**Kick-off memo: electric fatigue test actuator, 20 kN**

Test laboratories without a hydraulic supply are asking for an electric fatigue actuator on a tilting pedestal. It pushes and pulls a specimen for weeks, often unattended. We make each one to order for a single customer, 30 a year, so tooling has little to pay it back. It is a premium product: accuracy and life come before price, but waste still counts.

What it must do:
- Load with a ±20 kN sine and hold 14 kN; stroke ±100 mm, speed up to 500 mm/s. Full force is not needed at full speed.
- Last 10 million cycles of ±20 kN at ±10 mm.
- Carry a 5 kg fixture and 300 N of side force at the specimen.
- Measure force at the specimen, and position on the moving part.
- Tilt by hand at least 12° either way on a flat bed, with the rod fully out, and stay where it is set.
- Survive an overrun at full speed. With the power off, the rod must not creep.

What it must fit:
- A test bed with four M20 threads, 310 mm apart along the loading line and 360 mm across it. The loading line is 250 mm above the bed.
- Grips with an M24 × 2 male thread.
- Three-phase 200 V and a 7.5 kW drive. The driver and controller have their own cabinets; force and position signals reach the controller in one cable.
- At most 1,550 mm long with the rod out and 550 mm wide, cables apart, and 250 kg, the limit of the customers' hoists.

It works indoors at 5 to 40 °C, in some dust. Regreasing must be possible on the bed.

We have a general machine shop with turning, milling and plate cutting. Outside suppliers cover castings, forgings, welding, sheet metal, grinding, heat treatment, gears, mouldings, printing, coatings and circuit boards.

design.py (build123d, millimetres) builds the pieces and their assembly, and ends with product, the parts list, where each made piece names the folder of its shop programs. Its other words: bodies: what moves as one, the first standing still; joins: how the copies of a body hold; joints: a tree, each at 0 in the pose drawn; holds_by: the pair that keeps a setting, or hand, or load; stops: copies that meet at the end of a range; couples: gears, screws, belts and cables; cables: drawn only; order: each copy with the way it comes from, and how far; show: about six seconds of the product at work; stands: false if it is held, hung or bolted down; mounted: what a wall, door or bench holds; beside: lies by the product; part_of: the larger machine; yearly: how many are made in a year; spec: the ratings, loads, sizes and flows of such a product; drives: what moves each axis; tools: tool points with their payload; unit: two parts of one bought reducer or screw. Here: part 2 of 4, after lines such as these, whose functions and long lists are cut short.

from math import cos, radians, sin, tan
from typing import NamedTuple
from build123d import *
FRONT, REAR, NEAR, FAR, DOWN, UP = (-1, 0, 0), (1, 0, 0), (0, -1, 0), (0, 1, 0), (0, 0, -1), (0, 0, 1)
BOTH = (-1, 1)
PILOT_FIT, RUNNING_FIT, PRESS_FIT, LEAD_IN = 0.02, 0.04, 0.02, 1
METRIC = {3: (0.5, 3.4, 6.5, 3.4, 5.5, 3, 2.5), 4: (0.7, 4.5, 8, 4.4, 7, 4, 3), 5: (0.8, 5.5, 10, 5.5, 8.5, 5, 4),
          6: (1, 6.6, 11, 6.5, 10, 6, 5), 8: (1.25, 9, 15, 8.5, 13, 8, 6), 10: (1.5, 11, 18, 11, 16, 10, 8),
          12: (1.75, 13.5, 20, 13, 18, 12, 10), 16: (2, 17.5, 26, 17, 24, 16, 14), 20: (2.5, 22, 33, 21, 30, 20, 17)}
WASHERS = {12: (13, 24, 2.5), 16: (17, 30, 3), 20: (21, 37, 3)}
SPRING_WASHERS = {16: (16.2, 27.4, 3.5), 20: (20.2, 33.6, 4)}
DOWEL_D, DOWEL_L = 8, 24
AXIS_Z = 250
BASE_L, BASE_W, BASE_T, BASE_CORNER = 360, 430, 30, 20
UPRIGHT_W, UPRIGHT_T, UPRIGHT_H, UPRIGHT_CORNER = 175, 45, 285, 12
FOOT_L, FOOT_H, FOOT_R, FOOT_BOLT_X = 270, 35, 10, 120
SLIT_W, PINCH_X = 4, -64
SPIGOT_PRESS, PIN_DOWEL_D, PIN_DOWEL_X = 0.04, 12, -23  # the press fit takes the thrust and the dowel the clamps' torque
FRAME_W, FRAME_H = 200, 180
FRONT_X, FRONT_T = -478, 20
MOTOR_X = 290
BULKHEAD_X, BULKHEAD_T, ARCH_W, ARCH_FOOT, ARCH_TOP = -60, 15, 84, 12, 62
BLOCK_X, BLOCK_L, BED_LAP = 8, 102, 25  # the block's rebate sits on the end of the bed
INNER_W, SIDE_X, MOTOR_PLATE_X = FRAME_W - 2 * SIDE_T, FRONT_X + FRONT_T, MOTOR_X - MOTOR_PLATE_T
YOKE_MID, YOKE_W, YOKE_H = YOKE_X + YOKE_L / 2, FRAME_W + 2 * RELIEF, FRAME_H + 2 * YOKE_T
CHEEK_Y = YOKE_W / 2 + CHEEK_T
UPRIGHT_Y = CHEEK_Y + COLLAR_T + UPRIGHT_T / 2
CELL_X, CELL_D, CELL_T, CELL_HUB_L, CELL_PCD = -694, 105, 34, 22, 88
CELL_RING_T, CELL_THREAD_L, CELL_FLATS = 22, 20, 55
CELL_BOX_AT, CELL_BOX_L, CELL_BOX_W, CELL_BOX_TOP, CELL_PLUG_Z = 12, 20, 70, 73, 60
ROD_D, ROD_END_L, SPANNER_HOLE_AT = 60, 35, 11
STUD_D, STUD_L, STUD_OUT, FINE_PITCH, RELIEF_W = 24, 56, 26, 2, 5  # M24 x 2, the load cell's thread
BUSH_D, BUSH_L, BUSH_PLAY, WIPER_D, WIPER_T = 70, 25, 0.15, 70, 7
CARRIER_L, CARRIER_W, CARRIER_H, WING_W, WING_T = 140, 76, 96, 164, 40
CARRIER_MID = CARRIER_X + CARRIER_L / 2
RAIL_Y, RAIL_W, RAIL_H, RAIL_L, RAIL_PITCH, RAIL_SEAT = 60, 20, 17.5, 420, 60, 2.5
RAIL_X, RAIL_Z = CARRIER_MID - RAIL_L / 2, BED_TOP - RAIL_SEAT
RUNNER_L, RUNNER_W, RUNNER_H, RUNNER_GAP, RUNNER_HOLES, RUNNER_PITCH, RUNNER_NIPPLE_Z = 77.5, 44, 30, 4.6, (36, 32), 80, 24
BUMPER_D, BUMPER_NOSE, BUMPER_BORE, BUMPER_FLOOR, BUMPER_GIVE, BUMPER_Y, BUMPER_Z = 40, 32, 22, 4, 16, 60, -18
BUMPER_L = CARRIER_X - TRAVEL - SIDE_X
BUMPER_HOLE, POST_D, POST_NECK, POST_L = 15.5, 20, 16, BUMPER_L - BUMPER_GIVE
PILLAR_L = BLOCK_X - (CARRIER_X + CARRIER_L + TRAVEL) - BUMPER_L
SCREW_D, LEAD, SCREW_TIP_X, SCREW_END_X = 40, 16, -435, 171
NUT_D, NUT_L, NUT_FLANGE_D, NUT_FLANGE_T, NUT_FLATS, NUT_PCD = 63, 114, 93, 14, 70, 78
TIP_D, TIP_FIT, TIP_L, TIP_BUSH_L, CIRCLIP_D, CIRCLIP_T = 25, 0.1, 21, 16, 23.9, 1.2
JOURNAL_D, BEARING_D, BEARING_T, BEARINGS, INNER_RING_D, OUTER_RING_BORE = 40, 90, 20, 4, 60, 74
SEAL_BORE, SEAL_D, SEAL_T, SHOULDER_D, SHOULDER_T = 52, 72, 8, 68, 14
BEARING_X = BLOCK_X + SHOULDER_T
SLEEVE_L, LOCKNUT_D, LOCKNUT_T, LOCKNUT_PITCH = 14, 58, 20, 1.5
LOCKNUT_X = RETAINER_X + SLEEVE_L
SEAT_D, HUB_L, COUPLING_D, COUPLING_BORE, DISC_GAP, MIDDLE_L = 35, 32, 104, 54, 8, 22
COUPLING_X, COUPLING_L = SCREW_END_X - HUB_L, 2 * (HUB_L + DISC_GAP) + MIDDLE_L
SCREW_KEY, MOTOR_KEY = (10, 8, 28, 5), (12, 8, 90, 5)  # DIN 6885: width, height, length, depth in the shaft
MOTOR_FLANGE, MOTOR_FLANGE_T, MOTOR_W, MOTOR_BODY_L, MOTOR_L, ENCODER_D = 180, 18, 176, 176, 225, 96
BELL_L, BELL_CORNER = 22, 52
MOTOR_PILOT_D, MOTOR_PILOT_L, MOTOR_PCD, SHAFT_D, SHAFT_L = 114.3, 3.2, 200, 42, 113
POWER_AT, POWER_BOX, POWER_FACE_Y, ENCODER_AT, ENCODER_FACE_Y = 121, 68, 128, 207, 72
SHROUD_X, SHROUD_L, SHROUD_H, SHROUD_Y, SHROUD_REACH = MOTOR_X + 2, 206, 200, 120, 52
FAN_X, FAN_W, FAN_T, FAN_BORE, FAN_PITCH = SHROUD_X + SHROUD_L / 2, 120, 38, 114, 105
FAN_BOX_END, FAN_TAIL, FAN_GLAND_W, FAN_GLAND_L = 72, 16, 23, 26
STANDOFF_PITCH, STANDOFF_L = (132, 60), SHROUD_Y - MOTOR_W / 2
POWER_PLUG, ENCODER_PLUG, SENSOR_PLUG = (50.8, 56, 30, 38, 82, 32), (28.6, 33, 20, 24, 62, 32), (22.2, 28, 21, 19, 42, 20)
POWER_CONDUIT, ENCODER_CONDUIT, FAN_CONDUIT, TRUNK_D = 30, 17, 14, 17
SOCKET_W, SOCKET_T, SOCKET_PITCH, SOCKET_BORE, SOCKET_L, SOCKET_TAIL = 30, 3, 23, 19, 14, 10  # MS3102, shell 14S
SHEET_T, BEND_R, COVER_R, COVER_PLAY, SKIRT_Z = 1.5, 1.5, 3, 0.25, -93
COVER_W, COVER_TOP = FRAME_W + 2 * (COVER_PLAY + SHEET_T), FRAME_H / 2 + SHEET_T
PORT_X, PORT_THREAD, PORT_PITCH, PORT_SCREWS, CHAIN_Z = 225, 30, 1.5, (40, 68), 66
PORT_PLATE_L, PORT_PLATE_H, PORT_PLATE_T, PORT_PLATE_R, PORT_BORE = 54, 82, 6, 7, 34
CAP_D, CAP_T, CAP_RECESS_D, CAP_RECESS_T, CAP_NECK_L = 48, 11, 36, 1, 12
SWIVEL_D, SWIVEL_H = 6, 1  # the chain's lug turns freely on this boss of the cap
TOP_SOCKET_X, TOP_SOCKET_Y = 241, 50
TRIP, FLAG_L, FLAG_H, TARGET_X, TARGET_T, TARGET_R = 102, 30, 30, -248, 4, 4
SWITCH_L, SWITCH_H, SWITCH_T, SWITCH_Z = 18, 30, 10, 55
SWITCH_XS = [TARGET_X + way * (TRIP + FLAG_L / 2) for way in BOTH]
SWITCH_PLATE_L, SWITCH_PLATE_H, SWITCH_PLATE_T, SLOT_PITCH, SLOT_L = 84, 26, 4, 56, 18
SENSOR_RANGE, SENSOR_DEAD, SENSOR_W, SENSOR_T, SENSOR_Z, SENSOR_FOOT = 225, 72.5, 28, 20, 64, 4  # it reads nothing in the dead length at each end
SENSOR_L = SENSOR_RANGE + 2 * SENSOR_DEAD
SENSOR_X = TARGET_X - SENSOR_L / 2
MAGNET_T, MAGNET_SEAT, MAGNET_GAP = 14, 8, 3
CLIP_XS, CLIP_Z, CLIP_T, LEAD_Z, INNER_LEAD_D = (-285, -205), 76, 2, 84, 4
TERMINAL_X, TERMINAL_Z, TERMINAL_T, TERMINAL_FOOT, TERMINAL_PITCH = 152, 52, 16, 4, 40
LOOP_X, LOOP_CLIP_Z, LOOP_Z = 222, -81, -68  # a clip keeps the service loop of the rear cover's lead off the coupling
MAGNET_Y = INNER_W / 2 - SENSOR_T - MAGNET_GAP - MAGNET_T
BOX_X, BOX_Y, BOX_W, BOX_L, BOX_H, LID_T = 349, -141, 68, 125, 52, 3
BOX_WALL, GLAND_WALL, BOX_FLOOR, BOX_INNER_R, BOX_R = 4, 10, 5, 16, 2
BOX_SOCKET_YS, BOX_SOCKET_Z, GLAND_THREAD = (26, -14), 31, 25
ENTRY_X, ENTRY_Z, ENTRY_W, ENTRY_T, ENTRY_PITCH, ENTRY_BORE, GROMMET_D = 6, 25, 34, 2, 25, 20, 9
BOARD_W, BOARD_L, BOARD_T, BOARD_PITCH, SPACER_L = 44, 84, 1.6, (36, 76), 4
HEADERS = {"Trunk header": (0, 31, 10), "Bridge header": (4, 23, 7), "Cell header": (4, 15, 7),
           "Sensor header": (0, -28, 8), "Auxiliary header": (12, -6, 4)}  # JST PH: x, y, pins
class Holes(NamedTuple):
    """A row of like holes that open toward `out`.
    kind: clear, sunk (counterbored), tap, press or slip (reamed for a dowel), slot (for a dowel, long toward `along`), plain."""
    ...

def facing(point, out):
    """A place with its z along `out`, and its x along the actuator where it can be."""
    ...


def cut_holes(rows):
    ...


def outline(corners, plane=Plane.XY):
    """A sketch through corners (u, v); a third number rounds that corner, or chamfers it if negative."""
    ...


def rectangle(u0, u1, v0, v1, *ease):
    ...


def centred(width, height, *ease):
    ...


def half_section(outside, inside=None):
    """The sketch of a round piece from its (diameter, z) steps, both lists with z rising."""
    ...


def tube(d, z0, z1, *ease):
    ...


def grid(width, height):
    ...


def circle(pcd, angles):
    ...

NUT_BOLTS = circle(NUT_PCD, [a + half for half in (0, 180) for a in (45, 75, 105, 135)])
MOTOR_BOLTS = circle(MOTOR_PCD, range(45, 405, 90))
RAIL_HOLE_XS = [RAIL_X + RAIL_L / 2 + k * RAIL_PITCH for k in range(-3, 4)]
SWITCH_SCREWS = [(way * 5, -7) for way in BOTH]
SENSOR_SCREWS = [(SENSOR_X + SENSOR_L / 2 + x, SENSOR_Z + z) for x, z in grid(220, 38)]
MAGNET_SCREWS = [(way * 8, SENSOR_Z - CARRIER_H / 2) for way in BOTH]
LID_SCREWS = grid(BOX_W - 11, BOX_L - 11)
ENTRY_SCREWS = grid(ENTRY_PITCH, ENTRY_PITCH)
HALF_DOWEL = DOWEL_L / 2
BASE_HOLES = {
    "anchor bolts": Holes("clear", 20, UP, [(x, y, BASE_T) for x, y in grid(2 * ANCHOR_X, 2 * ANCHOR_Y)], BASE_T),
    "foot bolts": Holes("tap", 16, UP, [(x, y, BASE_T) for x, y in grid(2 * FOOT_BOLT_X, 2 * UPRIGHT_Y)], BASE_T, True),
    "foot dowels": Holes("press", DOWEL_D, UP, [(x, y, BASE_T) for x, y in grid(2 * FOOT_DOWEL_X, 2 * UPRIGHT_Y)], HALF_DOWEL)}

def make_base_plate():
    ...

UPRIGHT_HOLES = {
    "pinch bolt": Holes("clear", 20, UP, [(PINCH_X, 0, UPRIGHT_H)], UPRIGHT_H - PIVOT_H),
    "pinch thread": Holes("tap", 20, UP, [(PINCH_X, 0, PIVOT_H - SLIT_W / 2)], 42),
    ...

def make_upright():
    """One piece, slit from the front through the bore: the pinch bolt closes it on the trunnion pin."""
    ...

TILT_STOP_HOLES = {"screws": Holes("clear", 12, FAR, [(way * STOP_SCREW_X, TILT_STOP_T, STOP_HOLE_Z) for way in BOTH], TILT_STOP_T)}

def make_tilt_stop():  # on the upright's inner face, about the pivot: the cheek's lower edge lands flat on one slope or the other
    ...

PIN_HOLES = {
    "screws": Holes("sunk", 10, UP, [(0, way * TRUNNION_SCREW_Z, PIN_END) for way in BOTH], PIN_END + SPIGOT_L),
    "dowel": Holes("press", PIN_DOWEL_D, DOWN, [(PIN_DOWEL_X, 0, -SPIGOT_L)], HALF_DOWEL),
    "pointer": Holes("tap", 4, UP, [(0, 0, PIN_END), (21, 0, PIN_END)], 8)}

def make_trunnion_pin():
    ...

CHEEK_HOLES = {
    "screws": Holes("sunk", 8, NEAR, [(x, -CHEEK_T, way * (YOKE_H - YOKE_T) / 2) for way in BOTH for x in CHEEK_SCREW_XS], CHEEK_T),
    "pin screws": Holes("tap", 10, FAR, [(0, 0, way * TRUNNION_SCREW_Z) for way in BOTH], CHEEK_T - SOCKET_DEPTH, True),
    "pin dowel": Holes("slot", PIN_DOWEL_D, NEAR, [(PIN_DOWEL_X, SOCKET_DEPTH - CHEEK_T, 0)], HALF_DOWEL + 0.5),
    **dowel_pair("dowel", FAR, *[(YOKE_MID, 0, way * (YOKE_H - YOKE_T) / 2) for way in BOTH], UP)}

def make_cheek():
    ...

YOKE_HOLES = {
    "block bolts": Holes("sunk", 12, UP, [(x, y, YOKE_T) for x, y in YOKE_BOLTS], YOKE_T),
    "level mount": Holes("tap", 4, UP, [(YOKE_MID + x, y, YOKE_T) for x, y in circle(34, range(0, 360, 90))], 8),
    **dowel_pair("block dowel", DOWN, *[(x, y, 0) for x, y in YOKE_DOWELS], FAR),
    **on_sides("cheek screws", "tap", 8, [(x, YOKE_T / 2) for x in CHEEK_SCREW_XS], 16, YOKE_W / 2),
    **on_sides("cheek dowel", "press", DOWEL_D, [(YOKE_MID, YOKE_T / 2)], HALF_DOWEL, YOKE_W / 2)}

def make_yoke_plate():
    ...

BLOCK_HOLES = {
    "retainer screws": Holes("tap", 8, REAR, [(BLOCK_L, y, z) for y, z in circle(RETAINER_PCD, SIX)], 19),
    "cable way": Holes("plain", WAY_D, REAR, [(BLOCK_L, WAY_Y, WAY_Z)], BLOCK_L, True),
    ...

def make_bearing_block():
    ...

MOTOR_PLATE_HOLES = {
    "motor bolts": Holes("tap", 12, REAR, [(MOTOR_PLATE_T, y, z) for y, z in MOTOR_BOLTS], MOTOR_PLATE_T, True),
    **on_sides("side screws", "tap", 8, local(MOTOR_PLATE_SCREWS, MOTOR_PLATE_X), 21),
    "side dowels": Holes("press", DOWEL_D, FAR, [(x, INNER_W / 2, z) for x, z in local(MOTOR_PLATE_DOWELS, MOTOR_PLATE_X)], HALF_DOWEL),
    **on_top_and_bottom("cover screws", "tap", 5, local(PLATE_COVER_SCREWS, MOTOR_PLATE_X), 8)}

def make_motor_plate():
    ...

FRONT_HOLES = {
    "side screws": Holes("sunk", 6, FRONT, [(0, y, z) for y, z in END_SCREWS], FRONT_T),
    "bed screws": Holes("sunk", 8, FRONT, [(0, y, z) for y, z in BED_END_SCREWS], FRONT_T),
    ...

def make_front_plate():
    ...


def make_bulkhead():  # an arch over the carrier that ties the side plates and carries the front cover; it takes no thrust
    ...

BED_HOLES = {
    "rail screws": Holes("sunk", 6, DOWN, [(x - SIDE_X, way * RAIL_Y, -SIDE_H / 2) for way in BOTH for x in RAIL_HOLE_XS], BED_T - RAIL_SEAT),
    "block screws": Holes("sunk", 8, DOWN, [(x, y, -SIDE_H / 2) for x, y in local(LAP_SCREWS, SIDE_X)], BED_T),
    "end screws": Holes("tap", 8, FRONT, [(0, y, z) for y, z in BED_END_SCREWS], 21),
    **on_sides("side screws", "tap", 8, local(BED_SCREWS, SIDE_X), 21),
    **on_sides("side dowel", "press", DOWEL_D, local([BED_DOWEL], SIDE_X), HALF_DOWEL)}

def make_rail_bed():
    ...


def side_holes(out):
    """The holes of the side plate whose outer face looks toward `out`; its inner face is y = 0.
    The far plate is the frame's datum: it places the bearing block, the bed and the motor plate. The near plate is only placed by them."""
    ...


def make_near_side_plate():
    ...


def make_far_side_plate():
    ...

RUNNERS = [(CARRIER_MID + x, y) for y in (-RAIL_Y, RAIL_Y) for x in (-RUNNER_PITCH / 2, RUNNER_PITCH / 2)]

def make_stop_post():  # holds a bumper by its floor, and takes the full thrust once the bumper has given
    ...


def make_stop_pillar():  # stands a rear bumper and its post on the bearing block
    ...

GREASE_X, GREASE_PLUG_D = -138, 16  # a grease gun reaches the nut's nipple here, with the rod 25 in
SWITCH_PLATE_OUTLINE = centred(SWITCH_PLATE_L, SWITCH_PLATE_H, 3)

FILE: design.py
SWITCH_PLATE_HOLES = {"switch": Holes("tap", 3, UP, [(x, -z, SWITCH_PLATE_T) for x, z in SWITCH_SCREWS], SWITCH_PLATE_T, True)}


def make_switch_plate():
    with BuildPart() as plate:
        extrude(outline(SWITCH_PLATE_OUTLINE), SWITCH_PLATE_T, UP)
        with BuildSketch():
            with GridLocations(SLOT_PITCH, 0, 2, 1):
                SlotOverall(SLOT_L, METRIC[5][1])
        extrude(amount=SWITCH_PLATE_T, mode=Mode.SUBTRACT)
        cut_holes(SWITCH_PLATE_HOLES)
    return plate.part


# ---------------------------------------------------------------- port to the coupling's clamp screw

PORT_PLATE_OUTLINE = centred(PORT_PLATE_L - 0.4, PORT_PLATE_H - 0.4, PORT_PLATE_R)
PORT_PLATE_HOLES = {"screws": Holes("clear", 3, UP, [(x, y, PORT_PLATE_T) for x, y in grid(*PORT_SCREWS)], PORT_PLATE_T)}


def make_port_plate():
    with BuildPart() as plate:
        extrude(outline(PORT_PLATE_OUTLINE), PORT_PLATE_T, UP)
        with Locations((0, 0, PORT_PLATE_T)):
            Hole(PORT_THREAD / 2, PORT_PLATE_T)
        cut_holes(PORT_PLATE_HOLES)
    return plate.part


GASKET_D, GASKET_T, CAP_SEAT, CAP_RELIEF = 44, 1, 0.85, 3  # the squeezed gasket keeps the cap from shaking loose
CAP_THREAD_END = CAP_SEAT - CAP_RELIEF
CAP_OUTSIDE = [(PORT_THREAD, -CAP_NECK_L, -LEAD_IN), (PORT_THREAD, CAP_THREAD_END), *tube(PORT_THREAD - 2.4, CAP_THREAD_END, CAP_SEAT), (CAP_D, CAP_SEAT, -0.5), (CAP_D, CAP_T, 2),
               *tube(SWIVEL_D, CAP_T, CAP_T + SWIVEL_H)]
CAP_BOSS = {"chain": Holes("tap", 4, UP, [(0, 0, CAP_T + SWIVEL_H)], 8)}
CAP_GROOVE = 2


def make_port_cap():
    with BuildPart() as cap:
        revolve(half_section(CAP_OUTSIDE))
        with BuildSketch(Plane.XY.offset(CAP_T)):
            Circle(CAP_RECESS_D / 2)
            Circle(CAP_RECESS_D / 2 - CAP_GROOVE, mode=Mode.SUBTRACT)
        extrude(amount=-CAP_RECESS_T, mode=Mode.SUBTRACT)
        cut_holes(CAP_BOSS)
    return cap.part


# ---------------------------------------------------------------- junction box

BOX_OUTLINE, BOX_POCKET = centred(BOX_W, BOX_L, BOX_R), rectangle(BOX_WALL - BOX_W / 2, BOX_W / 2 - BOX_WALL, BOX_WALL - BOX_L / 2, BOX_L / 2 - GLAND_WALL, BOX_INNER_R)
BOX_HOLES = {
    "lid screws": Holes("tap", 3, UP, [(x, y, BOX_H) for x, y in LID_SCREWS], 8),
    "board screws": Holes("tap", 3, DOWN, [(x, y, 0) for x, y in grid(*BOARD_PITCH)], BOX_FLOOR, True),
    "sockets": Holes("plain", SOCKET_BORE, FRONT, [(-BOX_W / 2, y, BOX_SOCKET_Z) for y in BOX_SOCKET_YS], BOX_WALL, True),
    "socket screws": Holes("tap", 3, FRONT, [(-BOX_W / 2, y + u, BOX_SOCKET_Z + v) for y in BOX_SOCKET_YS for u, v in grid(SOCKET_PITCH, SOCKET_PITCH)], BOX_WALL + 1, True),
    "entry": Holes("plain", ENTRY_BORE, NEAR, [(ENTRY_X, -BOX_L / 2, ENTRY_Z)], BOX_WALL + 1, True),
    "entry screws": Holes("tap", 3, NEAR, [(ENTRY_X + u, -BOX_L / 2, ENTRY_Z + v) for u, v in ENTRY_SCREWS], BOX_WALL + 2, True)}


def make_junction_box():
    with BuildPart() as box:
        extrude(outline(BOX_OUTLINE), BOX_H, UP)
        extrude(outline(BOX_POCKET, Plane.XY.offset(BOX_FLOOR)), BOX_H, UP, mode=Mode.SUBTRACT)
        with Locations(facing((0, BOX_L / 2, BOX_SOCKET_Z), FAR)):
            Hole(GLAND_THREAD / 2, GLAND_WALL)
        cut_holes(BOX_HOLES)
    return box.part


LID_HOLES = {"screws": Holes("clear", 3, UP, [(x, y, LID_T) for x, y in LID_SCREWS], LID_T)}


def make_box_lid():
    with BuildPart() as lid:
        extrude(outline(BOX_OUTLINE), LID_T, UP)
        cut_holes(LID_HOLES)
    return lid.part


ENTRY_OUTLINE = centred(ENTRY_W, ENTRY_W, 2)
ENTRY_HOLES = {"screws": Holes("clear", 3, UP, [(x, y, ENTRY_T) for x, y in ENTRY_SCREWS], ENTRY_T), "grommet": Holes("plain", GROMMET_D, UP, [(0, 0, ENTRY_T)], ENTRY_T)}


def make_entry_plate():
    with BuildPart() as plate:
        extrude(outline(ENTRY_OUTLINE), ENTRY_T, UP)
        cut_holes(ENTRY_HOLES)
    return plate.part


BOARD_HOLES = {"screws": Holes("plain", 3.2, UP, [(x, y, BOARD_T) for x, y in grid(*BOARD_PITCH)], BOARD_T)}


def make_junction_board():
    with BuildPart() as board:
        extrude(outline(centred(BOARD_W, BOARD_L)), BOARD_T, UP)
        cut_holes(BOARD_HOLES)
    return board.part


# ---------------------------------------------------------------- bought parts

STANDING, HANGING = (Align.CENTER, Align.CENTER, Align.MIN), (Align.CENTER, Align.CENTER, Align.MAX)


def round_part(outside, inside=None):
    with BuildPart() as part:
        revolve(half_section(outside, inside))
    return part.part


def ring(bore, d, t):
    return round_part(tube(d, 0, t), tube(bore, 0, t))


def hexagon(across, z0, z1, mode=Mode.ADD):
    with BuildSketch(Plane.XY.offset(z0)) as sketch:
        RegularPolygon(across / 2, 6, major_radius=False)
    extrude(sketch.sketch, z1 - z0, mode=mode)


def make_cap_screw(size, length):
    head, height, key = METRIC[size][4:]
    with BuildPart() as screw:
        revolve(half_section([(size, -length, -min(0.6, size / 8)), (size, 0), (head, 0), (head, height, -height / 12)]))
        hexagon(key, 0.45 * height, height, Mode.SUBTRACT)
    return screw.part


def make_anchor_bolt():  # M20 x 70; the end that screws into the floor bed is left off
    return make_cap_screw(20, BASE_T + WASHERS[20][2] + SPRING_WASHERS[20][2])


def make_button_screw(size, length):
    head, height, key = {3: (5.7, 1.65, 2), 4: (7.6, 2.2, 2.5), 5: (9.5, 2.75, 3)}[size]
    with BuildPart() as screw:
        with BuildSketch(Plane.XZ):
            with BuildLine():
                Polyline((0.4 * size, height), (0, height), (0, -length), (0.38 * size, -length), (size / 2, 0.12 * size - length), (size / 2, 0), (head / 2, 0), (head / 2, 0.15 * height))
                RadiusArc((0.4 * size, height), (head / 2, 0.15 * height), head / 2)
            make_face()
        revolve()
        hexagon(key, 0.35 * height, height, Mode.SUBTRACT)
    return screw.part


def make_nut(size):
    across, flats, height = {3: (5.5, 2.4, 4), 4: (7, 3.2, 5)}[size]
    with BuildPart() as nut:
        hexagon(across, 0, flats)
        Cylinder(across / 2 - 0.2, height, align=STANDING)
        Hole(size / 2, height)
    return nut.part


def make_dowel(d):
    return round_part(tube(d, 0, DOWEL_L, -d / 10))


def keyway(key, shaft_d, z0, mode=Mode.SUBTRACT):
    """The seat of a parallel key on the +y side of a shaft along z."""
    width, height, length, depth = key
    with BuildSketch(Plane((0, shaft_d / 2 - depth, z0 + length / 2), UP, FAR)) as sketch:
        SlotOverall(length, width)
    extrude(sketch.sketch, height, mode=mode)


def make_key(key):
    with BuildPart() as part:
        keyway(key, 2 * key[3], 0, Mode.ADD)
    return part.part


SCREW_KEY_X, MOTOR_KEY_X = COUPLING_X + 2, MOTOR_X - SHAFT_L + 2
THREAD_X, THREAD_END_X = LOCKNUT_X - 2, LOCKNUT_X + LOCKNUT_T + 2
CIRCLIP_X = SCREW_TIP_X + TIP_L - TIP_BUSH_L - CIRCLIP_T


def make_ball_screw():  # bought with its ends machined; the ball track is left plain
    tip, collar_x = TIP_D - TIP_FIT, BLOCK_X - 4
    with BuildPart() as screw:
        revolve(half_section([(tip, SCREW_TIP_X, -LEAD_IN), (tip, CIRCLIP_X - 0.05), *tube(CIRCLIP_D, CIRCLIP_X - 0.05, CIRCLIP_X + CIRCLIP_T + 0.05), (tip, CIRCLIP_X + CIRCLIP_T + 0.05),
                              (tip, SCREW_TIP_X + TIP_L), (SCREW_D - 9, SCREW_TIP_X + TIP_L), (SCREW_D, SCREW_TIP_X + TIP_L + 4), (SCREW_D, collar_x),
                              *tube(SEAL_BORE, collar_x, BEARING_X, -LEAD_IN), (JOURNAL_D, BEARING_X), (JOURNAL_D, THREAD_END_X, -0.5),
                              *tube(JOURNAL_D - 2, THREAD_END_X, COUPLING_X), (SEAT_D, COUPLING_X), (SEAT_D, SCREW_END_X, -LEAD_IN)]))
        keyway(SCREW_KEY, SEAT_D, SCREW_KEY_X)
    return screw.part


NIPPLE_Y = NUT_FLANGE_D / 2 - 1
NIPPLE_THREAD, NIPPLE_PITCH, NIPPLE_DEPTH, NIPPLE_FLATS = 8, 1, 10, 9  # M8 x 1, the grease port of a size 40 nut to DIN 69051-5


def make_ball_nut():
    with BuildPart() as nut:
        revolve(half_section([(NUT_D - PILOT_FIT, -NUT_L, -LEAD_IN), (NUT_D - PILOT_FIT, 0), *tube(NUT_FLANGE_D, 0, NUT_FLANGE_T)], tube(SCREW_D + 0.2, -NUT_L, NUT_FLANGE_T)))
        extrude(outline(centred(NUT_FLATS, 2 * NIPPLE_Y)), NUT_L, both=True, mode=Mode.INTERSECT)
        cut_holes({"screws": Holes("clear", 8, UP, [(x, y, NUT_FLANGE_T) for x, y in NUT_BOLTS], NUT_FLANGE_T),
                   "grease": Holes("plain", NIPPLE_THREAD, FAR, [(0, NIPPLE_Y, NUT_FLANGE_T / 2)], NIPPLE_DEPTH)})
    return nut.part


def make_grease_nipple():  # DIN 71412 A
    with BuildPart() as nipple:
        revolve(half_section([*tube(NIPPLE_THREAD, -5.5, 0), *tube(4.5, 0, 6), (6.5, 7.5), (5, 10.5)]))
        hexagon(NIPPLE_FLATS, 0, 3)
    return nipple.part


def make_elbow_nipple():  # DIN 71412 C, with its head along +x
    with BuildPart() as nipple:
        Cylinder(3, 5.5, align=HANGING)
        Box(9, 9, 12, align=STANDING)
        revolve(half_section([*tube(4.5, 0, 9.5), (6.5, 11), (5, 14)]).moved(facing((0, 0, 7.5), REAR)), Axis((0, 0, 7.5), REAR))
    return nipple.part


def make_guide_bush():  # its graphite plugs are left plain, and its bore is drawn as it is once pressed in
    return round_part(tube(BUSH_D, 0, BUSH_L, -LEAD_IN), tube(ROD_D + BUSH_PLAY, 0, BUSH_L, -LEAD_IN))


def make_breather():
    with BuildPart() as breather:
        revolve(half_section([*tube(5, -5, 0), (7, 0), (7, 6, 1)]))
        hexagon(8, 0, 3)
    return breather.part


def make_bearing_inner():  # with the balls and their cage
    return round_part([*tube(INNER_RING_D, 0, 2), *tube(OUTER_RING_BORE - 0.1, 2, BEARING_T - 2), *tube(INNER_RING_D, BEARING_T - 2, BEARING_T)], tube(JOURNAL_D, 0, BEARING_T, -LEAD_IN))


def make_bearing_outer():
    return round_part(tube(BEARING_D, 0, BEARING_T, -LEAD_IN), tube(OUTER_RING_BORE, 0, BEARING_T, -LEAD_IN))


def lip_seal(bore, d, t):
    return round_part([(d, 0, -0.5), (d, t), (d - 3, t), (d - 3, 2), (bore + 5, 2), (bore + 4, t - 1)], [(bore + 2, 0), (bore, t - 2), (bore + 1, t - 1)])


def make_locknut():
    with BuildPart() as nut:
        revolve(half_section(tube(LOCKNUT_D, 0, LOCKNUT_T, -LEAD_IN), tube(JOURNAL_D, 0, LOCKNUT_T)))
        with PolarLocations(LOCKNUT_D / 2, 4):
            Box(5, 5, LOCKNUT_T, align=STANDING, mode=Mode.SUBTRACT)
    return nut.part


def make_circlip():  # DIN 471
    with BuildPart() as clip:
        revolve(half_section(tube(30, 0, CIRCLIP_T), tube(CIRCLIP_D, 0, CIRCLIP_T)), revolution_arc=340)
    return clip.part


def make_coupling():  # two keyed clamp hubs, and a middle ring between two disc packs
    with BuildPart() as coupling:
        for z0, bore, key in ((0, SEAT_D, SCREW_KEY), (COUPLING_L - HUB_L, SHAFT_D, MOTOR_KEY)):
            revolve(half_section(tube(COUPLING_D, z0, z0 + HUB_L, -LEAD_IN), tube(bore, z0, z0 + HUB_L, -LEAD_IN)))
            extrude(outline(rectangle(-key[0] / 2, key[0] / 2, 0, bore / 2 + key[1] - key[3] + 0.3), Plane.XY.offset(z0)), HUB_L, UP, mode=Mode.SUBTRACT)
            extrude(outline(rectangle(-1, 1, -COUPLING_D, 0), Plane.XY.offset(z0)), HUB_L, UP, mode=Mode.SUBTRACT)
            with Locations(facing((-14, -36, z0 + HUB_L / 2), FRONT)):
                Cylinder(9, COUPLING_D / 2, align=STANDING, mode=Mode.SUBTRACT)
                Cylinder(8, 10, align=STANDING)
                Cylinder(5, 30, align=HANGING)
        middle = HUB_L + DISC_GAP
        revolve(half_section(tube(COUPLING_D, middle, middle + MIDDLE_L, -LEAD_IN), tube(COUPLING_BORE, middle, middle + MIDDLE_L)))
        for mid in (HUB_L + DISC_GAP / 2, COUPLING_L - HUB_L - DISC_GAP / 2):
            revolve(half_section(tube(COUPLING_D - 2, mid - 1, mid + 1), tube(COUPLING_BORE, mid - 1, mid + 1)))
            for k, (x, y) in enumerate(circle(82, range(0, 360, 60))):
                with Locations((x, y, mid)):
                    Cylinder(7, DISC_GAP / 2, align=STANDING if k % 2 else HANGING)
    return coupling.part


def rail_section(play=0):
    side = [(RAIL_W / 2 + play, 0), (RAIL_W / 2 + play, 6 + play), (8 + play, 8 + play), (8 + play, 11 - play), (RAIL_W / 2 + play, 13 - play), (RAIL_W / 2 + play, RAIL_H + play, -1.5)]
    return side + [(-y, *rest) for y, *rest in side[::-1]]


RAIL_HOLES = Holes("tap", 6, DOWN, [(x - RAIL_X, 0, 0) for x in RAIL_HOLE_XS], 10)
RUNNER_THREADS = Holes("tap", 5, UP, [(x, y, RUNNER_H) for x, y in grid(*RUNNER_HOLES)], 6)
RUNNER_GREASE = Holes("tap", 6, REAR, [(RUNNER_L / 2, 0, RUNNER_NIPPLE_Z)], 7)


def make_rail():
    with BuildPart() as rail:
        extrude(outline(rail_section(), Plane.YZ), RAIL_L, REAR)
        cut_holes({"screws": RAIL_HOLES})
    return rail.part


def make_runner():
    with BuildPart() as runner:
        extrude(outline(rectangle(-RUNNER_W / 2, RUNNER_W / 2, RUNNER_GAP, RUNNER_H), Plane.YZ), 25, both=True)
        extrude(outline(rectangle(0.5 - RUNNER_W / 2, RUNNER_W / 2 - 0.5, RUNNER_GAP, RUNNER_H - 1, -1), Plane.YZ), RUNNER_L / 2, both=True)
        extrude(outline(rail_section(0.03), Plane.YZ), RUNNER_L, both=True, mode=Mode.SUBTRACT)
        cut_holes({"screws": RUNNER_THREADS, "grease": RUNNER_GREASE})
    return runner.part


def make_bumper():  # its floor is stretched over the neck of a stop post
    return round_part([(BUMPER_D, 0), (BUMPER_D, BUMPER_L - BUMPER_GIVE), (BUMPER_NOSE, BUMPER_L, 2)], [*tube(BUMPER_HOLE, 0, BUMPER_FLOOR), *tube(BUMPER_BORE, BUMPER_FLOOR, BUMPER_L)])


CELL_L, CELL_BOSS_D, CELL_WEB_D, CELL_WEB = CELL_T + CELL_HUB_L, 50, 70, (5, 15)
CELL_BOLTS = circle(CELL_PCD, [22.5 + a for a in range(0, 360, 45)])
CELL_HOLES = Holes("sunk", 6, DOWN, [(x, y, 1) for x, y in CELL_BOLTS], CELL_RING_T)
CELL_BASE_THREADS = Holes("tap", 6, DOWN, [(x, y, CELL_RING_T) for x, y in CELL_BOLTS], CELL_T - CELL_RING_T, True)


def make_load_cell():
    """The specimen screws into the boss, which hangs in the gauged web. Only the outer ring touches the cell's base."""
    with BuildPart() as cell:
        revolve(half_section([*tube(CELL_BOSS_D, 0, CELL_WEB[0]), (CELL_WEB_D, CELL_WEB[0]), (CELL_WEB_D, 1), *tube(CELL_D, 1, CELL_RING_T, -0.5),
                              (CELL_WEB_D, CELL_RING_T), (CELL_WEB_D, CELL_WEB[1]), *tube(CELL_BOSS_D, CELL_WEB[1], CELL_THREAD_L)], tube(STUD_D, 0, CELL_THREAD_L)))
        extrude(outline(rectangle(-CELL_BOX_W / 2, CELL_BOX_W / 2, CELL_D / 2 - 15, CELL_BOX_TOP, 2), Plane.XY.offset(CELL_BOX_AT)), CELL_BOX_L / 2, both=True)
        with Locations(facing((-CELL_BOX_W / 2, CELL_PLUG_Z, CELL_BOX_AT), FRONT)):
            Cylinder(6, 8, align=STANDING)
        cut_holes({"screws": CELL_HOLES})
    return cell.part


def make_cell_base():
    """The cell's tension base leads the force from the outer ring to a blind thread for the rod's stud."""
    with BuildPart() as base:
        revolve(half_section([*tube(CELL_D, CELL_RING_T, CELL_T, -0.5), (CELL_WEB_D, CELL_T), (CELL_WEB_D, CELL_T - 2), (ROD_D - 1, CELL_T - 2), (ROD_D - 1, CELL_L, -1)]))
        with Locations((0, 0, CELL_L)):
            Hole(STUD_D / 2, STUD_OUT + 2)
        with Locations(*[(way * (CELL_FLATS + 10) / 2, 0, CELL_T + CELL_HUB_L / 2) for way in BOTH]):
            Box(10, ROD_D, 14, mode=Mode.SUBTRACT)
        cut_holes({"screws": CELL_BASE_THREADS})
    return base.part


CELL_PLUG_L = 32


def make_cell_plug():
    return round_part([*tube(17, 0, 11, -1), (13, 11), (13, 18), (9, CELL_PLUG_L)], [*tube(12, 0, 7), *tube(0, 7, CELL_PLUG_L)])


EYE_RING, EYE_WIRE, EYE_RISE, EYE_THREAD_L = 21, 6, 27, 20.5


def make_lifting_eye():  # DIN 580 M12
    with BuildPart() as eye:
        revolve(half_section([*tube(12, -EYE_THREAD_L, 0), (30, 0), (27, 7.5)]))
        with Locations((0, 0, EYE_RISE)):
            Torus(EYE_RING, EYE_WIRE, rotation=(90, 0, 0))
    return eye.part


CELL_LEAD_D = 7
LEAD_CLIP_L, LEAD_CLIP_REACH, LEAD_CLIP_RISE = 8, 10, CELL_LEAD_D / 2 + 1.1


def make_lead_clip():  # holds the load cell's lead on the front plate, where an eye would invite a hook
    with BuildPart() as clip:
        extrude(outline(rectangle(-6, 6, -5, LEAD_CLIP_REACH)), CLIP_T, UP)
        with Locations(facing((0, LEAD_CLIP_REACH, LEAD_CLIP_RISE), REAR)):
            Cylinder(LEAD_CLIP_RISE - 0.1, LEAD_CLIP_L)
            Hole(CELL_LEAD_D / 2, LEAD_CLIP_L)
        Hole(METRIC[5][1] / 2, CLIP_T)
    return clip.part


MOTOR_CORNER = [(MOTOR_W / 2, 44), (82, 50), (82, 54), (68, 54), (63, 50), (50, 63), (54, 68), (54, 82), (50, 82), (44, MOTOR_W / 2)]
MOTOR_SECTION = [p for a, b in ((1, 1), (-1, 1), (-1, -1), (1, -1)) for p in [(a * x, b * y) for x, y in MOTOR_CORNER][::a * b]]
ROTOR_STEPS = [(SHAFT_D, 0), *tube(50, 0, 32), *tube(100, 32, 146), *tube(40, 146, 170), *tube(16, 170, MOTOR_BODY_L)]
STANDOFF_THREADS = Holes("tap", 5, REAR, [(MOTOR_W / 2, z, FAN_X - MOTOR_X + x) for x, z in grid(*STANDOFF_PITCH)], 10)
EARTH_THREAD = Holes("tap", 5, FRONT, [(-MOTOR_W / 2, 37, 54)], 10)
SOCKET_GRIP = 12  # the length of thread under a plug's coupling nut


def socket_pad(face_y, along, width, thread, stem):
    """A square pad on the motor's near side, with the flange and threaded shell of its socket."""
    with Locations(facing((-face_y, 0, along), FRONT)):
        with Locations((0, 0, -3)):
            Box(width, width, stem, align=HANGING)
        Box(width - 4, width - 4, 3, align=HANGING)
        Cylinder(thread / 2, 2 * SOCKET_GRIP, align=STANDING)
        with GridLocations(width - 12, width - 12, 2, 2):
            Cylinder(width / 22, 2, align=STANDING)


def make_motor_case():
    with BuildPart() as case:
        extrude(outline(centred(MOTOR_FLANGE, MOTOR_FLANGE, -8)), MOTOR_FLANGE_T, UP)
        Cylinder((MOTOR_PILOT_D - PILOT_FIT) / 2, MOTOR_PILOT_L, align=HANGING)
        extrude(outline(MOTOR_SECTION, Plane.XY.offset(MOTOR_FLANGE_T)), MOTOR_BODY_L - BELL_L - MOTOR_FLANGE_T, UP)
        extrude(outline(centred(MOTOR_W, MOTOR_W, -BELL_CORNER), Plane.XY.offset(MOTOR_BODY_L)), BELL_L, DOWN)
        with Locations(*[(x, y, MOTOR_BODY_L) for x, y in circle(144, range(45, 405, 90))]):
            Cylinder(6.5, 8, align=STANDING)
        for seam in (64, MOTOR_BODY_L - BELL_L):
            with BuildSketch(Plane.XY.offset(seam)):
                Rectangle(MOTOR_FLANGE, MOTOR_FLANGE)
                Rectangle(MOTOR_W - 2, MOTOR_W - 2, mode=Mode.SUBTRACT)
            extrude(amount=1, mode=Mode.SUBTRACT)
        socket_pad(POWER_FACE_Y, POWER_AT, POWER_BOX, POWER_PLUG[0], POWER_FACE_Y - MOTOR_W / 2)
        revolve(half_section([*tube(50.1, -MOTOR_PILOT_L, 31), *tube(102, 31, 147), *tube(40.1, 147, 171), *tube(18, 171, MOTOR_BODY_L)]), mode=Mode.SUBTRACT)
        cut_holes({"bolts": Holes("clear", 12, DOWN, [(x, y, 0) for x, y in MOTOR_BOLTS], MOTOR_FLANGE_T), "stand-offs": STANDOFF_THREADS, "earth": EARTH_THREAD})
    return case.part


def make_motor_rotor():
    with BuildPart() as rotor:
        revolve(half_section([(SHAFT_D, -SHAFT_L, -LEAD_IN), *ROTOR_STEPS[:-1], (16, MOTOR_BODY_L + 10)]))
        keyway(MOTOR_KEY, SHAFT_D, MOTOR_KEY_X - MOTOR_X)
    return rotor.part


def make_motor_encoder():
    with BuildPart() as encoder:
        revolve(half_section([*tube(ENCODER_D + 14, MOTOR_BODY_L, MOTOR_BODY_L + 6), (ENCODER_D, MOTOR_BODY_L + 6), (ENCODER_D, MOTOR_L, 4)], [*tube(18, MOTOR_BODY_L, MOTOR_BODY_L + 12), *tube(0, MOTOR_BODY_L + 12, MOTOR_L)]))
        socket_pad(ENCODER_FACE_Y, ENCODER_AT, 2 * (MOTOR_L - ENCODER_AT), ENCODER_PLUG[0], 30)
    return encoder.part


def make_rating_plate():
    with BuildPart() as plate:
        extrude(outline(centred(64, 44, 2)), 0.5, UP)
    return plate.part


def flutes(d, z0, z1):
    """The grip of a plug's coupling nut."""
    with BuildSketch(Plane.XY.offset(z0)) as sketch:
        with PolarLocations(d / 2 + 1, 12, 15):
            Circle(1.8)
    extrude(sketch.sketch, z1 - z0, mode=Mode.SUBTRACT)


def make_elbow_plug(sizes, tail_d):
    """A circular plug that screws on along -z; its tail points to +x."""
    thread, nut_d, nut_l, tube_d, reach, tail = sizes
    bend = 0.65 * tube_d
    with BuildPart() as plug:
        revolve(half_section([*tube(nut_d, 0, 0.7 * nut_l, -1), (nut_d - 4, 0.7 * nut_l), (nut_d - 4, nut_l, -1), (tube_d, nut_l), (tube_d, reach - bend)],
                             [*tube(thread, 0, SOCKET_GRIP), *tube(0, SOCKET_GRIP, reach - bend)]))
        flutes(nut_d, 0.2 * nut_l, 0.7 * nut_l)
        with BuildSketch(Plane.XY.offset(reach - bend)):
            Circle(tube_d / 2)
        revolve(axis=Axis((bend, 0, reach - bend), FAR), revolution_arc=90)
        with Locations(facing((bend, 0, reach), REAR)):
            Cylinder(tube_d / 2, tail - bend, align=STANDING)
        with Locations(facing((tail, 0, reach), REAR)):
            Cylinder(tail_d / 2, 8, align=STANDING)
    return plug.part


def make_conduit_gland(thread, conduit, across, length):
    with BuildPart() as gland:
        revolve(half_section([*tube(across + 2, 0, 0.3 * length, -1), *tube(across - 4, 0.3 * length, 0.55 * length), (across - 1, 0.55 * length), (across - 1, length, -1.5)]))
        hexagon(across, 0.35 * length, 0.5 * length)
        hexagon(across, 0.58 * length, 0.92 * length)
        revolve(half_section([*tube(thread, 0, 8), *tube(conduit + 0.5, 8, length)]), mode=Mode.SUBTRACT)
    return gland.part


CLAMP_L, BOOT_L = 18, 58

def make_cable_clamp(lead_d):
    """Screws on a plug's tail, and grips the lead through a long rubber boot."""
    with BuildPart() as clamp:
        revolve(half_section([*tube(24, 0, 12, -1), *tube(17, 12, CLAMP_L), (11, CLAMP_L), (10, CLAMP_L + BOOT_L)]))
        with Locations((0, 0, CLAMP_L)):
            Box(27, 9, 5, align=HANGING)
        with Locations(*[facing((way * 11, 4.5, CLAMP_L - 2.5), FAR) for way in BOTH]):
            Cylinder(2.3, 2, align=STANDING)
        revolve(half_section([*tube(19, 0, 8), *tube(lead_d, 8, CLAMP_L + BOOT_L)]), mode=Mode.SUBTRACT)
    return clamp.part


STRAIGHT_L = 32


def make_straight_plug():
    thread, nut_d, nut_l, tube_d = SENSOR_PLUG[:4]
    with BuildPart() as plug:
        revolve(half_section([*tube(nut_d, 0, 14, -1), (nut_d - 4, 14), (nut_d - 4, STRAIGHT_L, -1), *tube(tube_d, STRAIGHT_L, STRAIGHT_L + 8)],
                             [*tube(thread, 0, SOCKET_GRIP), *tube(0, SOCKET_GRIP, STRAIGHT_L + 8)]))
        flutes(nut_d, 4, 14)
    return plug.part


def make_socket():
    with BuildPart() as socket:
        extrude(outline(centred(SOCKET_W, SOCKET_W, 3)), SOCKET_T, UP)
        revolve(half_section([*tube(SOCKET_BORE - 0.4, -SOCKET_TAIL, 0), *tube(SENSOR_PLUG[0], 0, SOCKET_T + SOCKET_L)]))
        with Locations((0, 0, SOCKET_T + SOCKET_L)):
            Hole(8.5, 9)
        cut_holes({"screws": Holes("plain", 3.2, UP, [(x, y, SOCKET_T) for x, y in grid(SOCKET_PITCH, SOCKET_PITCH)], SOCKET_T)})
    return socket.part


def make_trunk_gland():
    with BuildPart() as gland:
        revolve(half_section([*tube(GLAND_THREAD, -7, 0), *tube(27, 0, 8), (32, 8), (32, 24, 5)]))
        hexagon(32, 0, 4)
        Hole(TRUNK_D / 2, 30)
    return gland.part


SENSOR_LEAD_D = 5


def make_grommet():
    return round_part([(8, -BOX_WALL - 2), (13, 0), *tube(GROMMET_D, 0, ENTRY_T), (13, ENTRY_T), (13, ENTRY_T + 2, 1)], tube(SENSOR_LEAD_D, -BOX_WALL - 2, ENTRY_T + 2))


def make_hole_plug():
    d, legs = GREASE_PLUG_D, SHEET_T + 3
    with BuildPart() as plug:
        revolve(half_section([(d - 0.6, -legs), (d + 0.6, -SHEET_T - 0.5), (d + 0.6, -SHEET_T), *tube(d - 0.1, -SHEET_T, 0), *tube(d + 3, 0, 0.8)],
                             [*tube(d - 1.6, -legs, 0), *tube(0, 0, 0.8)]))
        with PolarLocations(0, 3, 0, 180):
            Box(2 * d, 2, legs, align=HANGING, mode=Mode.SUBTRACT)
    return plug.part


LUG_T, BEAD_D = 0.6, 2.6
CHAIN_PATH = [(-11, 58, 2), (-14, 52, 3), (-14, 30, CAP_T + 1), (-14, 22, CAP_T + 2), (-14, -8, CAP_T + 2), (-11, -15, CAP_T + 2), (-5, -15, CAP_T + 2), (-2, -9, CAP_T + 2)]


def make_bead_chain():
    """From the anchor screw's lug down, in a slack loop, to the swivel on the cap."""
    points = [Vector(-4, CHAIN_Z - 4, 1.5), *map(Vector, CHAIN_PATH), Vector(-1, -5, CAP_T + 1.4)]
    with BuildPart() as chain:
        for at, bore, d in (((0, CHAIN_Z, 0), 5.5, 14), ((0, 0, CAP_T), SWIVEL_D + 0.4, 12)):
            with Locations(at):
                Cylinder(d / 2, LUG_T, align=STANDING)
                Hole(bore / 2, LUG_T)
        for at, base in ((points[0], 0), (points[-1], CAP_T)):
            with Locations((at.X, at.Y, base)):
                Cylinder(0.8, at.Z - base, align=STANDING)
        for a, b in zip(points, points[1:]):
            with Locations(Plane(a, z_dir=b - a).location):
                Cylinder(0.4, (b - a).length, align=STANDING)
            beads = max(round((b - a).length / 3.6), 1)
            with Locations(*[a + (b - a) * k / beads for k in range(beads + (b is points[-1]))]):
                Sphere(BEAD_D / 2 if a is not points[0] and b is not points[-1] else 0.9)
    return chain.part


def make_fan():
    with BuildPart() as fan:
        for z in (0, FAN_T - 5):
            extrude(outline(centred(FAN_W, FAN_W, 6), Plane.XY.offset(z)), 5, UP)
        Cylinder(FAN_W / 2 - 0.5, FAN_T, align=STANDING)
        with Locations((0, -FAN_W / 2, FAN_T / 2)):
            Box(40, 2 * (FAN_BOX_END - FAN_W / 2), 28)
        with Locations(facing((0, -FAN_BOX_END, FAN_T / 2), NEAR)):
            Cylinder(FAN_TAIL / 2, 8, align=STANDING)
        Hole(FAN_BORE / 2 - 1, FAN_T)
        Cylinder(26, FAN_T - 4, align=STANDING)
        Box(FAN_BORE, 8, 3, align=STANDING)
        with Locations((0, 0, FAN_T / 2)), PolarLocations(38, 5):
            Box(30, 34, 1.5, rotation=(35, 0, 0))
        cut_holes({"screws": Holes("clear", 4, UP, [(x, y, FAN_T) for x, y in grid(FAN_PITCH, FAN_PITCH)], FAN_T)})
    return fan.part


GUARD_T = 2


def make_fan_guard():
    with BuildPart() as guard:
        with BuildSketch():
            RectangleRounded(FAN_W, FAN_W, 6)
            for r in range(56, 8, -8):
                Circle(r, mode=Mode.SUBTRACT)
                Circle(r - 6)
            with PolarLocations(0, 2, 45, 180):
                Rectangle(FAN_W, 3)
            with GridLocations(FAN_PITCH, FAN_PITCH, 2, 2):
                Circle(METRIC[4][1] / 2, mode=Mode.SUBTRACT)
        extrude(amount=GUARD_T)
    return guard.part


def make_standoff():
    with BuildPart() as standoff:
        hexagon(8, 0, STANDOFF_L)
        Cylinder(2.5, 8, align=HANGING)
        with Locations((0, 0, STANDOFF_L)):
            Hole(2.5, 12)
    return standoff.part


SWITCH_SEAT = 6.5


def make_limit_switch():
    with BuildPart() as switch:
        extrude(outline(centred(SWITCH_L, SWITCH_H, 1)), SWITCH_T, UP)
        with Locations(*[(x, -z, SWITCH_T) for x, z in SWITCH_SCREWS]):
            CounterBoreHole(1.6, 3, SWITCH_T - SWITCH_SEAT, SWITCH_T)
    return switch.part


def make_stroke_sensor():
    feet = [(x - SENSOR_X, SENSOR_Z - z, SENSOR_FOOT) for x, z in SENSOR_SCREWS]
    with BuildPart() as sensor:
        extrude(outline([(-SENSOR_W / 2, 0), (SENSOR_W / 2, 0), (SENSOR_W / 2, SENSOR_T, 6), (-SENSOR_W / 2, SENSOR_T, 6)], Plane.YZ), SENSOR_L, REAR)
        with Locations((SENSOR_L - 22, 0, 0)):
            Box(44, SENSOR_W + 4, SENSOR_T, align=STANDING)
        with Locations(*[(x, 0, 0) for x, y, z in feet[::2]]):
            Box(14, 48, SENSOR_FOOT, align=STANDING)
        cut_holes({"screws": Holes("clear", 4, UP, feet, SENSOR_FOOT)})
    return sensor.part


def make_position_magnet():
    with BuildPart() as magnet:
        extrude(outline(centred(28, 18, 2)), MAGNET_T, UP)
        with Locations(*[(x, 0, MAGNET_T) for x, z in MAGNET_SCREWS]):
            CounterBoreHole(METRIC[4][1] / 2, METRIC[4][2] / 2, MAGNET_T - MAGNET_SEAT, MAGNET_T)
    return magnet.part


CLIP_RISE = INNER_LEAD_D / 2 + 1.1


def make_cable_clip():
    with BuildPart() as clip:
        extrude(outline(rectangle(-4, 4, -4, LEAD_Z - CLIP_Z - INNER_LEAD_D / 2 - 0.2)), CLIP_T, UP)
        with Locations(facing((0, LEAD_Z - CLIP_Z, CLIP_RISE), REAR)):
            Cylinder(CLIP_RISE - 0.1, 8)
            Hole(INNER_LEAD_D / 2, 8)
        Hole(1.6, CLIP_T)
    return clip.part


LOOP_RISE, LOOP_MOUTH = SENSOR_LEAD_D / 2 + 1.1, 4


def make_loop_clip():  # open at the top: the lead snaps in, and pulls out again as the rear cover is lifted
    with BuildPart() as clip:
        extrude(outline(rectangle(-4, 4, -4, LOOP_Z - LOOP_CLIP_Z - SENSOR_LEAD_D / 2 - 0.2)), CLIP_T, UP)
        with Locations(facing((0, LOOP_Z - LOOP_CLIP_Z, LOOP_RISE), REAR)):
            Cylinder(LOOP_RISE - 0.1, 8)
            Hole(SENSOR_LEAD_D / 2, 8)
            with Locations((LOOP_RISE, 0, 0)):
                Box(2 * LOOP_RISE, LOOP_MOUTH, 8, mode=Mode.SUBTRACT)
        Hole(1.6, CLIP_T)
    return clip.part


TERMINAL_HOLES = Holes("clear", 3, UP, [(0, way * TERMINAL_PITCH / 2, TERMINAL_FOOT) for way in BOTH], TERMINAL_FOOT)


def make_terminal_block():
    with BuildPart() as block:
        Box(14, TERMINAL_PITCH + 8, TERMINAL_FOOT, align=STANDING)
        Box(12, TERMINAL_PITCH - 8, TERMINAL_T, align=STANDING)
        cut_holes({"screws": TERMINAL_HOLES})
    return block.part


HEADER_H = 8


def make_header(pins):  # a keyed header with its plug
    with BuildPart() as header:
        Box(2 * pins + 1.9, 4.5, HEADER_H - 2, align=STANDING)
        Box(2 * pins + 0.4, 3.6, HEADER_H, align=STANDING)
    return header.part


# ---------------------------------------------------------------- places

BODY = Pos(0, 0, AXIS_Z)
OVER = Rot(180, 0, 0)
UPRIGHTS = [Pos(0, way * UPRIGHT_Y, BASE_T) for way in BOTH]
YOKE_PLATES = [BODY * turn * Pos(0, 0, FRAME_H / 2) for turn in (Rot(), OVER)]
CHEEKS = [BODY * turn * Pos(0, -YOKE_W / 2, 0) for turn in (Rot(), OVER)]
TILT_STOPS = [BODY * Rot(0, 0, turn) * Pos(0, UPRIGHT_T / 2 - UPRIGHT_Y, 0) for turn in (0, 180)]
PINS = [BODY * facing((0, out[1] * CHEEK_Y, 0), out) for out in (NEAR, FAR)]
SIDES = [(BODY * Pos(0, out[1] * INNER_W / 2, 0), side_holes(out)) for out in (NEAR, FAR)]
BOX = Pos(BOX_X, BOX_Y, 0)


def at(x, y=0, z=0):
    return BODY * Pos(x, y, z)


def along(x, y=0, z=0):
    """For round pieces: their z along the actuator, their y up."""
    return BODY * facing((x, y, z), REAR)


def seated(part, place, *rows, lift=0):
    return [place * seat * part for row in rows for seat in row.seats(lift)]


def named(rows, start):
    return [row for name, row in rows.items() if name.startswith(start)]


MOTOR, SHROUD = along(MOTOR_X), BODY * facing((FAN_X, SHROUD_Y, 0), FAR)
FAN_GLAND = SHROUD * facing((FAN_BOX_END, 0, SHEET_T + FAN_T / 2), REAR)
PORT = BODY * facing((PORT_X, -COVER_W / 2, 0), NEAR)
TOP_SOCKET = at(TOP_SOCKET_X, TOP_SOCKET_Y, COVER_TOP)
TOP_PLUG = TOP_SOCKET * Pos(0, 0, SOCKET_T + SOCKET_L - SOCKET_GRIP)
POWER_PLUG_AT = BODY * facing((MOTOR_X + POWER_AT, -POWER_FACE_Y - SOCKET_GRIP, 0), NEAR)
ENCODER_PLUG_AT = BODY * facing((MOTOR_X + ENCODER_AT, -ENCODER_FACE_Y - SOCKET_GRIP, 0), NEAR)
CELL_PLUG = BODY * facing((CELL_X + CELL_BOX_AT, -CELL_BOX_W / 2 - 1, CELL_PLUG_Z), NEAR)
LEAD_CLIP = at(FRONT_X) * FRONT_HOLES["lead clip"].seats()[0] * Rot(0, 0, 90)
RUNNERS_AT = [at(x, y, RAIL_Z) * Rot(0, 0, 180 * (x < CARRIER_MID)) for x, y in RUNNERS]
RUNNER_NIPPLES = [place * RUNNER_GREASE.seats()[0] * Rot(0, 0, 180 * ((x - CARRIER_MID) * y < 0)) for place, (x, y) in zip(RUNNERS_AT, RUNNERS)]
FRONT_BUMPERS = [at(FRONT_X) * seat for seat in FRONT_HOLES["bumpers"].seats()]
REAR_BUMPERS = [at(BLOCK_X) * seat for seat in BLOCK_HOLES["bumpers"].seats(PILLAR_L)]
TARGET = at(TARGET_X, 0, CARRIER_H / 2)
MAGNET = BODY * facing((TARGET_X, MAGNET_Y, SENSOR_Z), FAR)
SWITCH_PLATES = [BODY * facing((x, -INNER_W / 2, SWITCH_Z), FAR) for x in SWITCH_XS]
SENSOR = BODY * facing((SENSOR_X, INNER_W / 2, SENSOR_Z), NEAR)
CLIPS = [BODY * facing((x, -INNER_W / 2, CLIP_Z), FAR) * Rot(0, 0, 180) for x in CLIP_XS]
TERMINAL = BODY * facing((TERMINAL_X, INNER_W / 2, TERMINAL_Z), NEAR)
LOOP_CLIP = BODY * facing((LOOP_X, INNER_W / 2, LOOP_CLIP_Z), NEAR)
BOX_SOCKETS = [BOX * seat for seat in BOX_HOLES["sockets"].seats()]
BOX_PLUG = BOX_SOCKETS[0] * Pos(0, 0, SOCKET_T + SOCKET_L - SOCKET_GRIP)
ENTRY = BOX * BOX_HOLES["entry"].seats()[0]
TRUNK_GLAND = BOX * facing((0, BOX_L / 2, BOX_SOCKET_Z), FAR)
BOARD = BOX * Pos(0, 0, BOX_FLOOR + SPACER_L)
POWER_GLAND_W, POWER_GLAND_L, ENCODER_GLAND_W, ENCODER_GLAND_L = 44, 38, 28, 35
POWER_TAIL, ENCODER_TAIL = 36, 22


def tail_of(place, sizes):
    return place * facing((sizes[5], 0, sizes[4]), REAR)


if __name__ == "__main__":
    cap = {size: make_cap_screw(*size) for size in [(3, 10), (4, 12), (4, 20), (4, 50), (5, 12), (5, 40), (6, 16), (6, 20), (6, 25), (6, 30), (6, 55),
                                                    (8, 25), (8, 30), (8, 35), (10, 70), (12, 30), (12, 40), (16, 65), (20, 110)]}
    button = {size: make_button_screw(*size) for size in [(3, 6), (3, 8), (3, 10), (3, 16), (4, 6), (5, 8), (5, 10)]}
    washer = {size: ring(*sizes) for size, sizes in WASHERS.items()}
    spring = {size: ring(*sizes) for size, sizes in SPRING_WASHERS.items()}
    stack = {size: WASHERS[size][2] + SPRING_WASHERS[size][2] for size in SPRING_WASHERS}
    dowel, upright, pin, cheek, yoke_plate = make_dowel(DOWEL_D), make_upright(), make_trunnion_pin(), make_cheek(), make_yoke_plate()
    rail, runner, inner, outer = make_rail(), make_runner(), make_bearing_inner(), make_bearing_outer()
    seal, socket, standoff = lip_seal(SEAL_BORE, SEAL_D, SEAL_T), make_socket(), make_standoff()
    bumper, post, tilt_stop, pin_dowel, elbow_nipple = make_bumper(), make_stop_post(), make_tilt_stop(), make_dowel(PIN_DOWEL_D), make_elbow_nipple()
    switch_plate, switch, spacer = make_switch_plate(), make_limit_switch(), ring(3.2, 6, SPACER_L)
    nut3, nut4, clip, guard, lifting_eye = make_nut(3), make_nut(4), make_cable_clip(), make_fan_guard(), make_lifting_eye()
    headers = {name: BOARD * Pos(x, y, BOARD_T) * make_header(pins) for name, (x, y, pins) in HEADERS.items()}
    feet = Holes("clear", 16, UP, [(x, y, BASE_T + FOOT_H) for x, y, z in BASE_HOLES["foot bolts"].points], FOOT_H)
    pinches = Holes("clear", 20, UP, [(PINCH_X, way * UPRIGHT_Y, BASE_T + UPRIGHT_H) for way in BOTH], 0)
    anchors, floor = BASE_HOLES["anchor bolts"], Pos()
    bearing_xs = [BEARING_X + k * BEARING_T for k in range(BEARINGS)]
    assembly = Compound(children=[
        make_base_plate(),  # Base plate-1
        *seated(dowel, floor, BASE_HOLES["foot dowels"], lift=-HALF_DOWEL),  # Foot dowel
        *[place * upright for place in UPRIGHTS],  # Upright
        *[copy for place in UPRIGHTS for copy in seated(lifting_eye, place, UPRIGHT_HOLES["lifting eye"])],  # Lifting eye
        *[place * tilt_stop for place in TILT_STOPS],  # Tilt stop
        *[screw for place in TILT_STOPS for screw in seated(cap[12, 40], place, TILT_STOP_HOLES["screws"])],  # Tilt stop screw
        *seated(washer[16], floor, feet),  # Foot washer
        *seated(spring[16], floor, feet, lift=WASHERS[16][2]),  # Foot spring washer
        *seated(cap[16, 65], floor, feet, lift=stack[16]),  # Foot bolt
        *seated(washer[20], floor, pinches),  # Pinch washer
        *seated(spring[20], floor, pinches, lift=WASHERS[20][2]),  # Pinch spring washer
        *seated(cap[20, 110], floor, pinches, lift=stack[20]),  # Pinch bolt
        *seated(washer[20], floor, anchors),  # Anchor washer
        *seated(spring[20], floor, anchors, lift=WASHERS[20][2]),  # Anchor spring washer
        *seated(make_anchor_bolt(), floor, anchors, lift=stack[20]),  # Anchor bolt

        *[place * pin for place in PINS],  # Trunnion pin
        *[screw for place in PINS for screw in seated(cap[10, 70], place, PIN_HOLES["screws"])],  # Pin screw
        *[copy for place in PINS for copy in seated(pin_dowel, place, PIN_HOLES["dowel"], lift=-HALF_DOWEL)],  # Pin dowel
        *[place * cheek for place in CHEEKS],  # Cheek
        *[screw for place in CHEEKS for screw in seated(cap[8, 35], place, CHEEK_HOLES["screws"])],  # Cheek screw
        *[place * yoke_plate for place in YOKE_PLATES],  # Yoke plate
        *[copy for place in YOKE_PLATES for copy in seated(dowel, place, *named(YOKE_HOLES, "cheek dowel"), lift=-HALF_DOWEL)],  # Cheek dowel
        *[screw for place in YOKE_PLATES for screw in seated(cap[12, 30], place, YOKE_HOLES["block bolts"])],  # Yoke bolt
        *seated(dowel, at(BLOCK_X), *named(BLOCK_HOLES, "yoke dowels"), lift=-HALF_DOWEL),  # Yoke dowel

        SIDES[0][0] * make_near_side_plate(),  # Near side plate-1
        SIDES[1][0] * make_far_side_plate(),  # Far side plate-1
        *[screw for place, rows in SIDES for screw in seated(cap[8, 25], place, rows["frame screws"])],  # Frame screw
        *[screw for place, rows in SIDES for screw in seated(cap[6, 20], place, rows["bulkhead screws"])],  # Bulkhead screw
        *[copy for x, rows in ((BLOCK_X, BLOCK_HOLES), (SIDE_X, BED_HOLES), (MOTOR_PLATE_X, MOTOR_PLATE_HOLES))
          for copy in seated(dowel, at(x), *named(rows, "side dowel"), lift=-HALF_DOWEL)],  # Frame dowel
        *[copy for place, rows in SIDES for copy in seated(dowel, place, rows["end dowel"], lift=-HALF_DOWEL)],  # Front dowel
        at(FRONT_X) * make_front_plate(),  # Front plate-1
        *seated(cap[6, 30], at(FRONT_X), FRONT_HOLES["side screws"]),  # Front plate screw
        *seated(cap[8, 30], at(FRONT_X), FRONT_HOLES["bed screws"]),  # Bed end screw
        at(SIDE_X) * make_rail_bed(),  # Rail bed-1
        *seated(cap[8, 25], at(SIDE_X), BED_HOLES["block screws"]),  # Bed lap screw
        at(BULKHEAD_X) * make_bulkhead(),  # Bulkhead-1
        at(BLOCK_X) * make_bearing_block(),  # Bearing block-1
        at(MOTOR_PLATE_X) * make_motor_plate(),  # Motor plate-1
        *[at(RAIL_X, way * RAIL_Y, RAIL_Z) * rail for way in BOTH],  # Rail
        *seated(cap[6, 20], at(SIDE_X), BED_HOLES["rail screws"]),  # Rail screw
        *[place * bumper for place in FRONT_BUMPERS],  # Front bumper
        *seated(make_stop_pillar(), at(BLOCK_X), BLOCK_HOLES["bumpers"]),  # Stop pillar
        *[place * bumper for place in REAR_BUMPERS],  # Rear bumper
        *[place * post for place in FRONT_BUMPERS + REAR_BUMPERS],  # Stop post
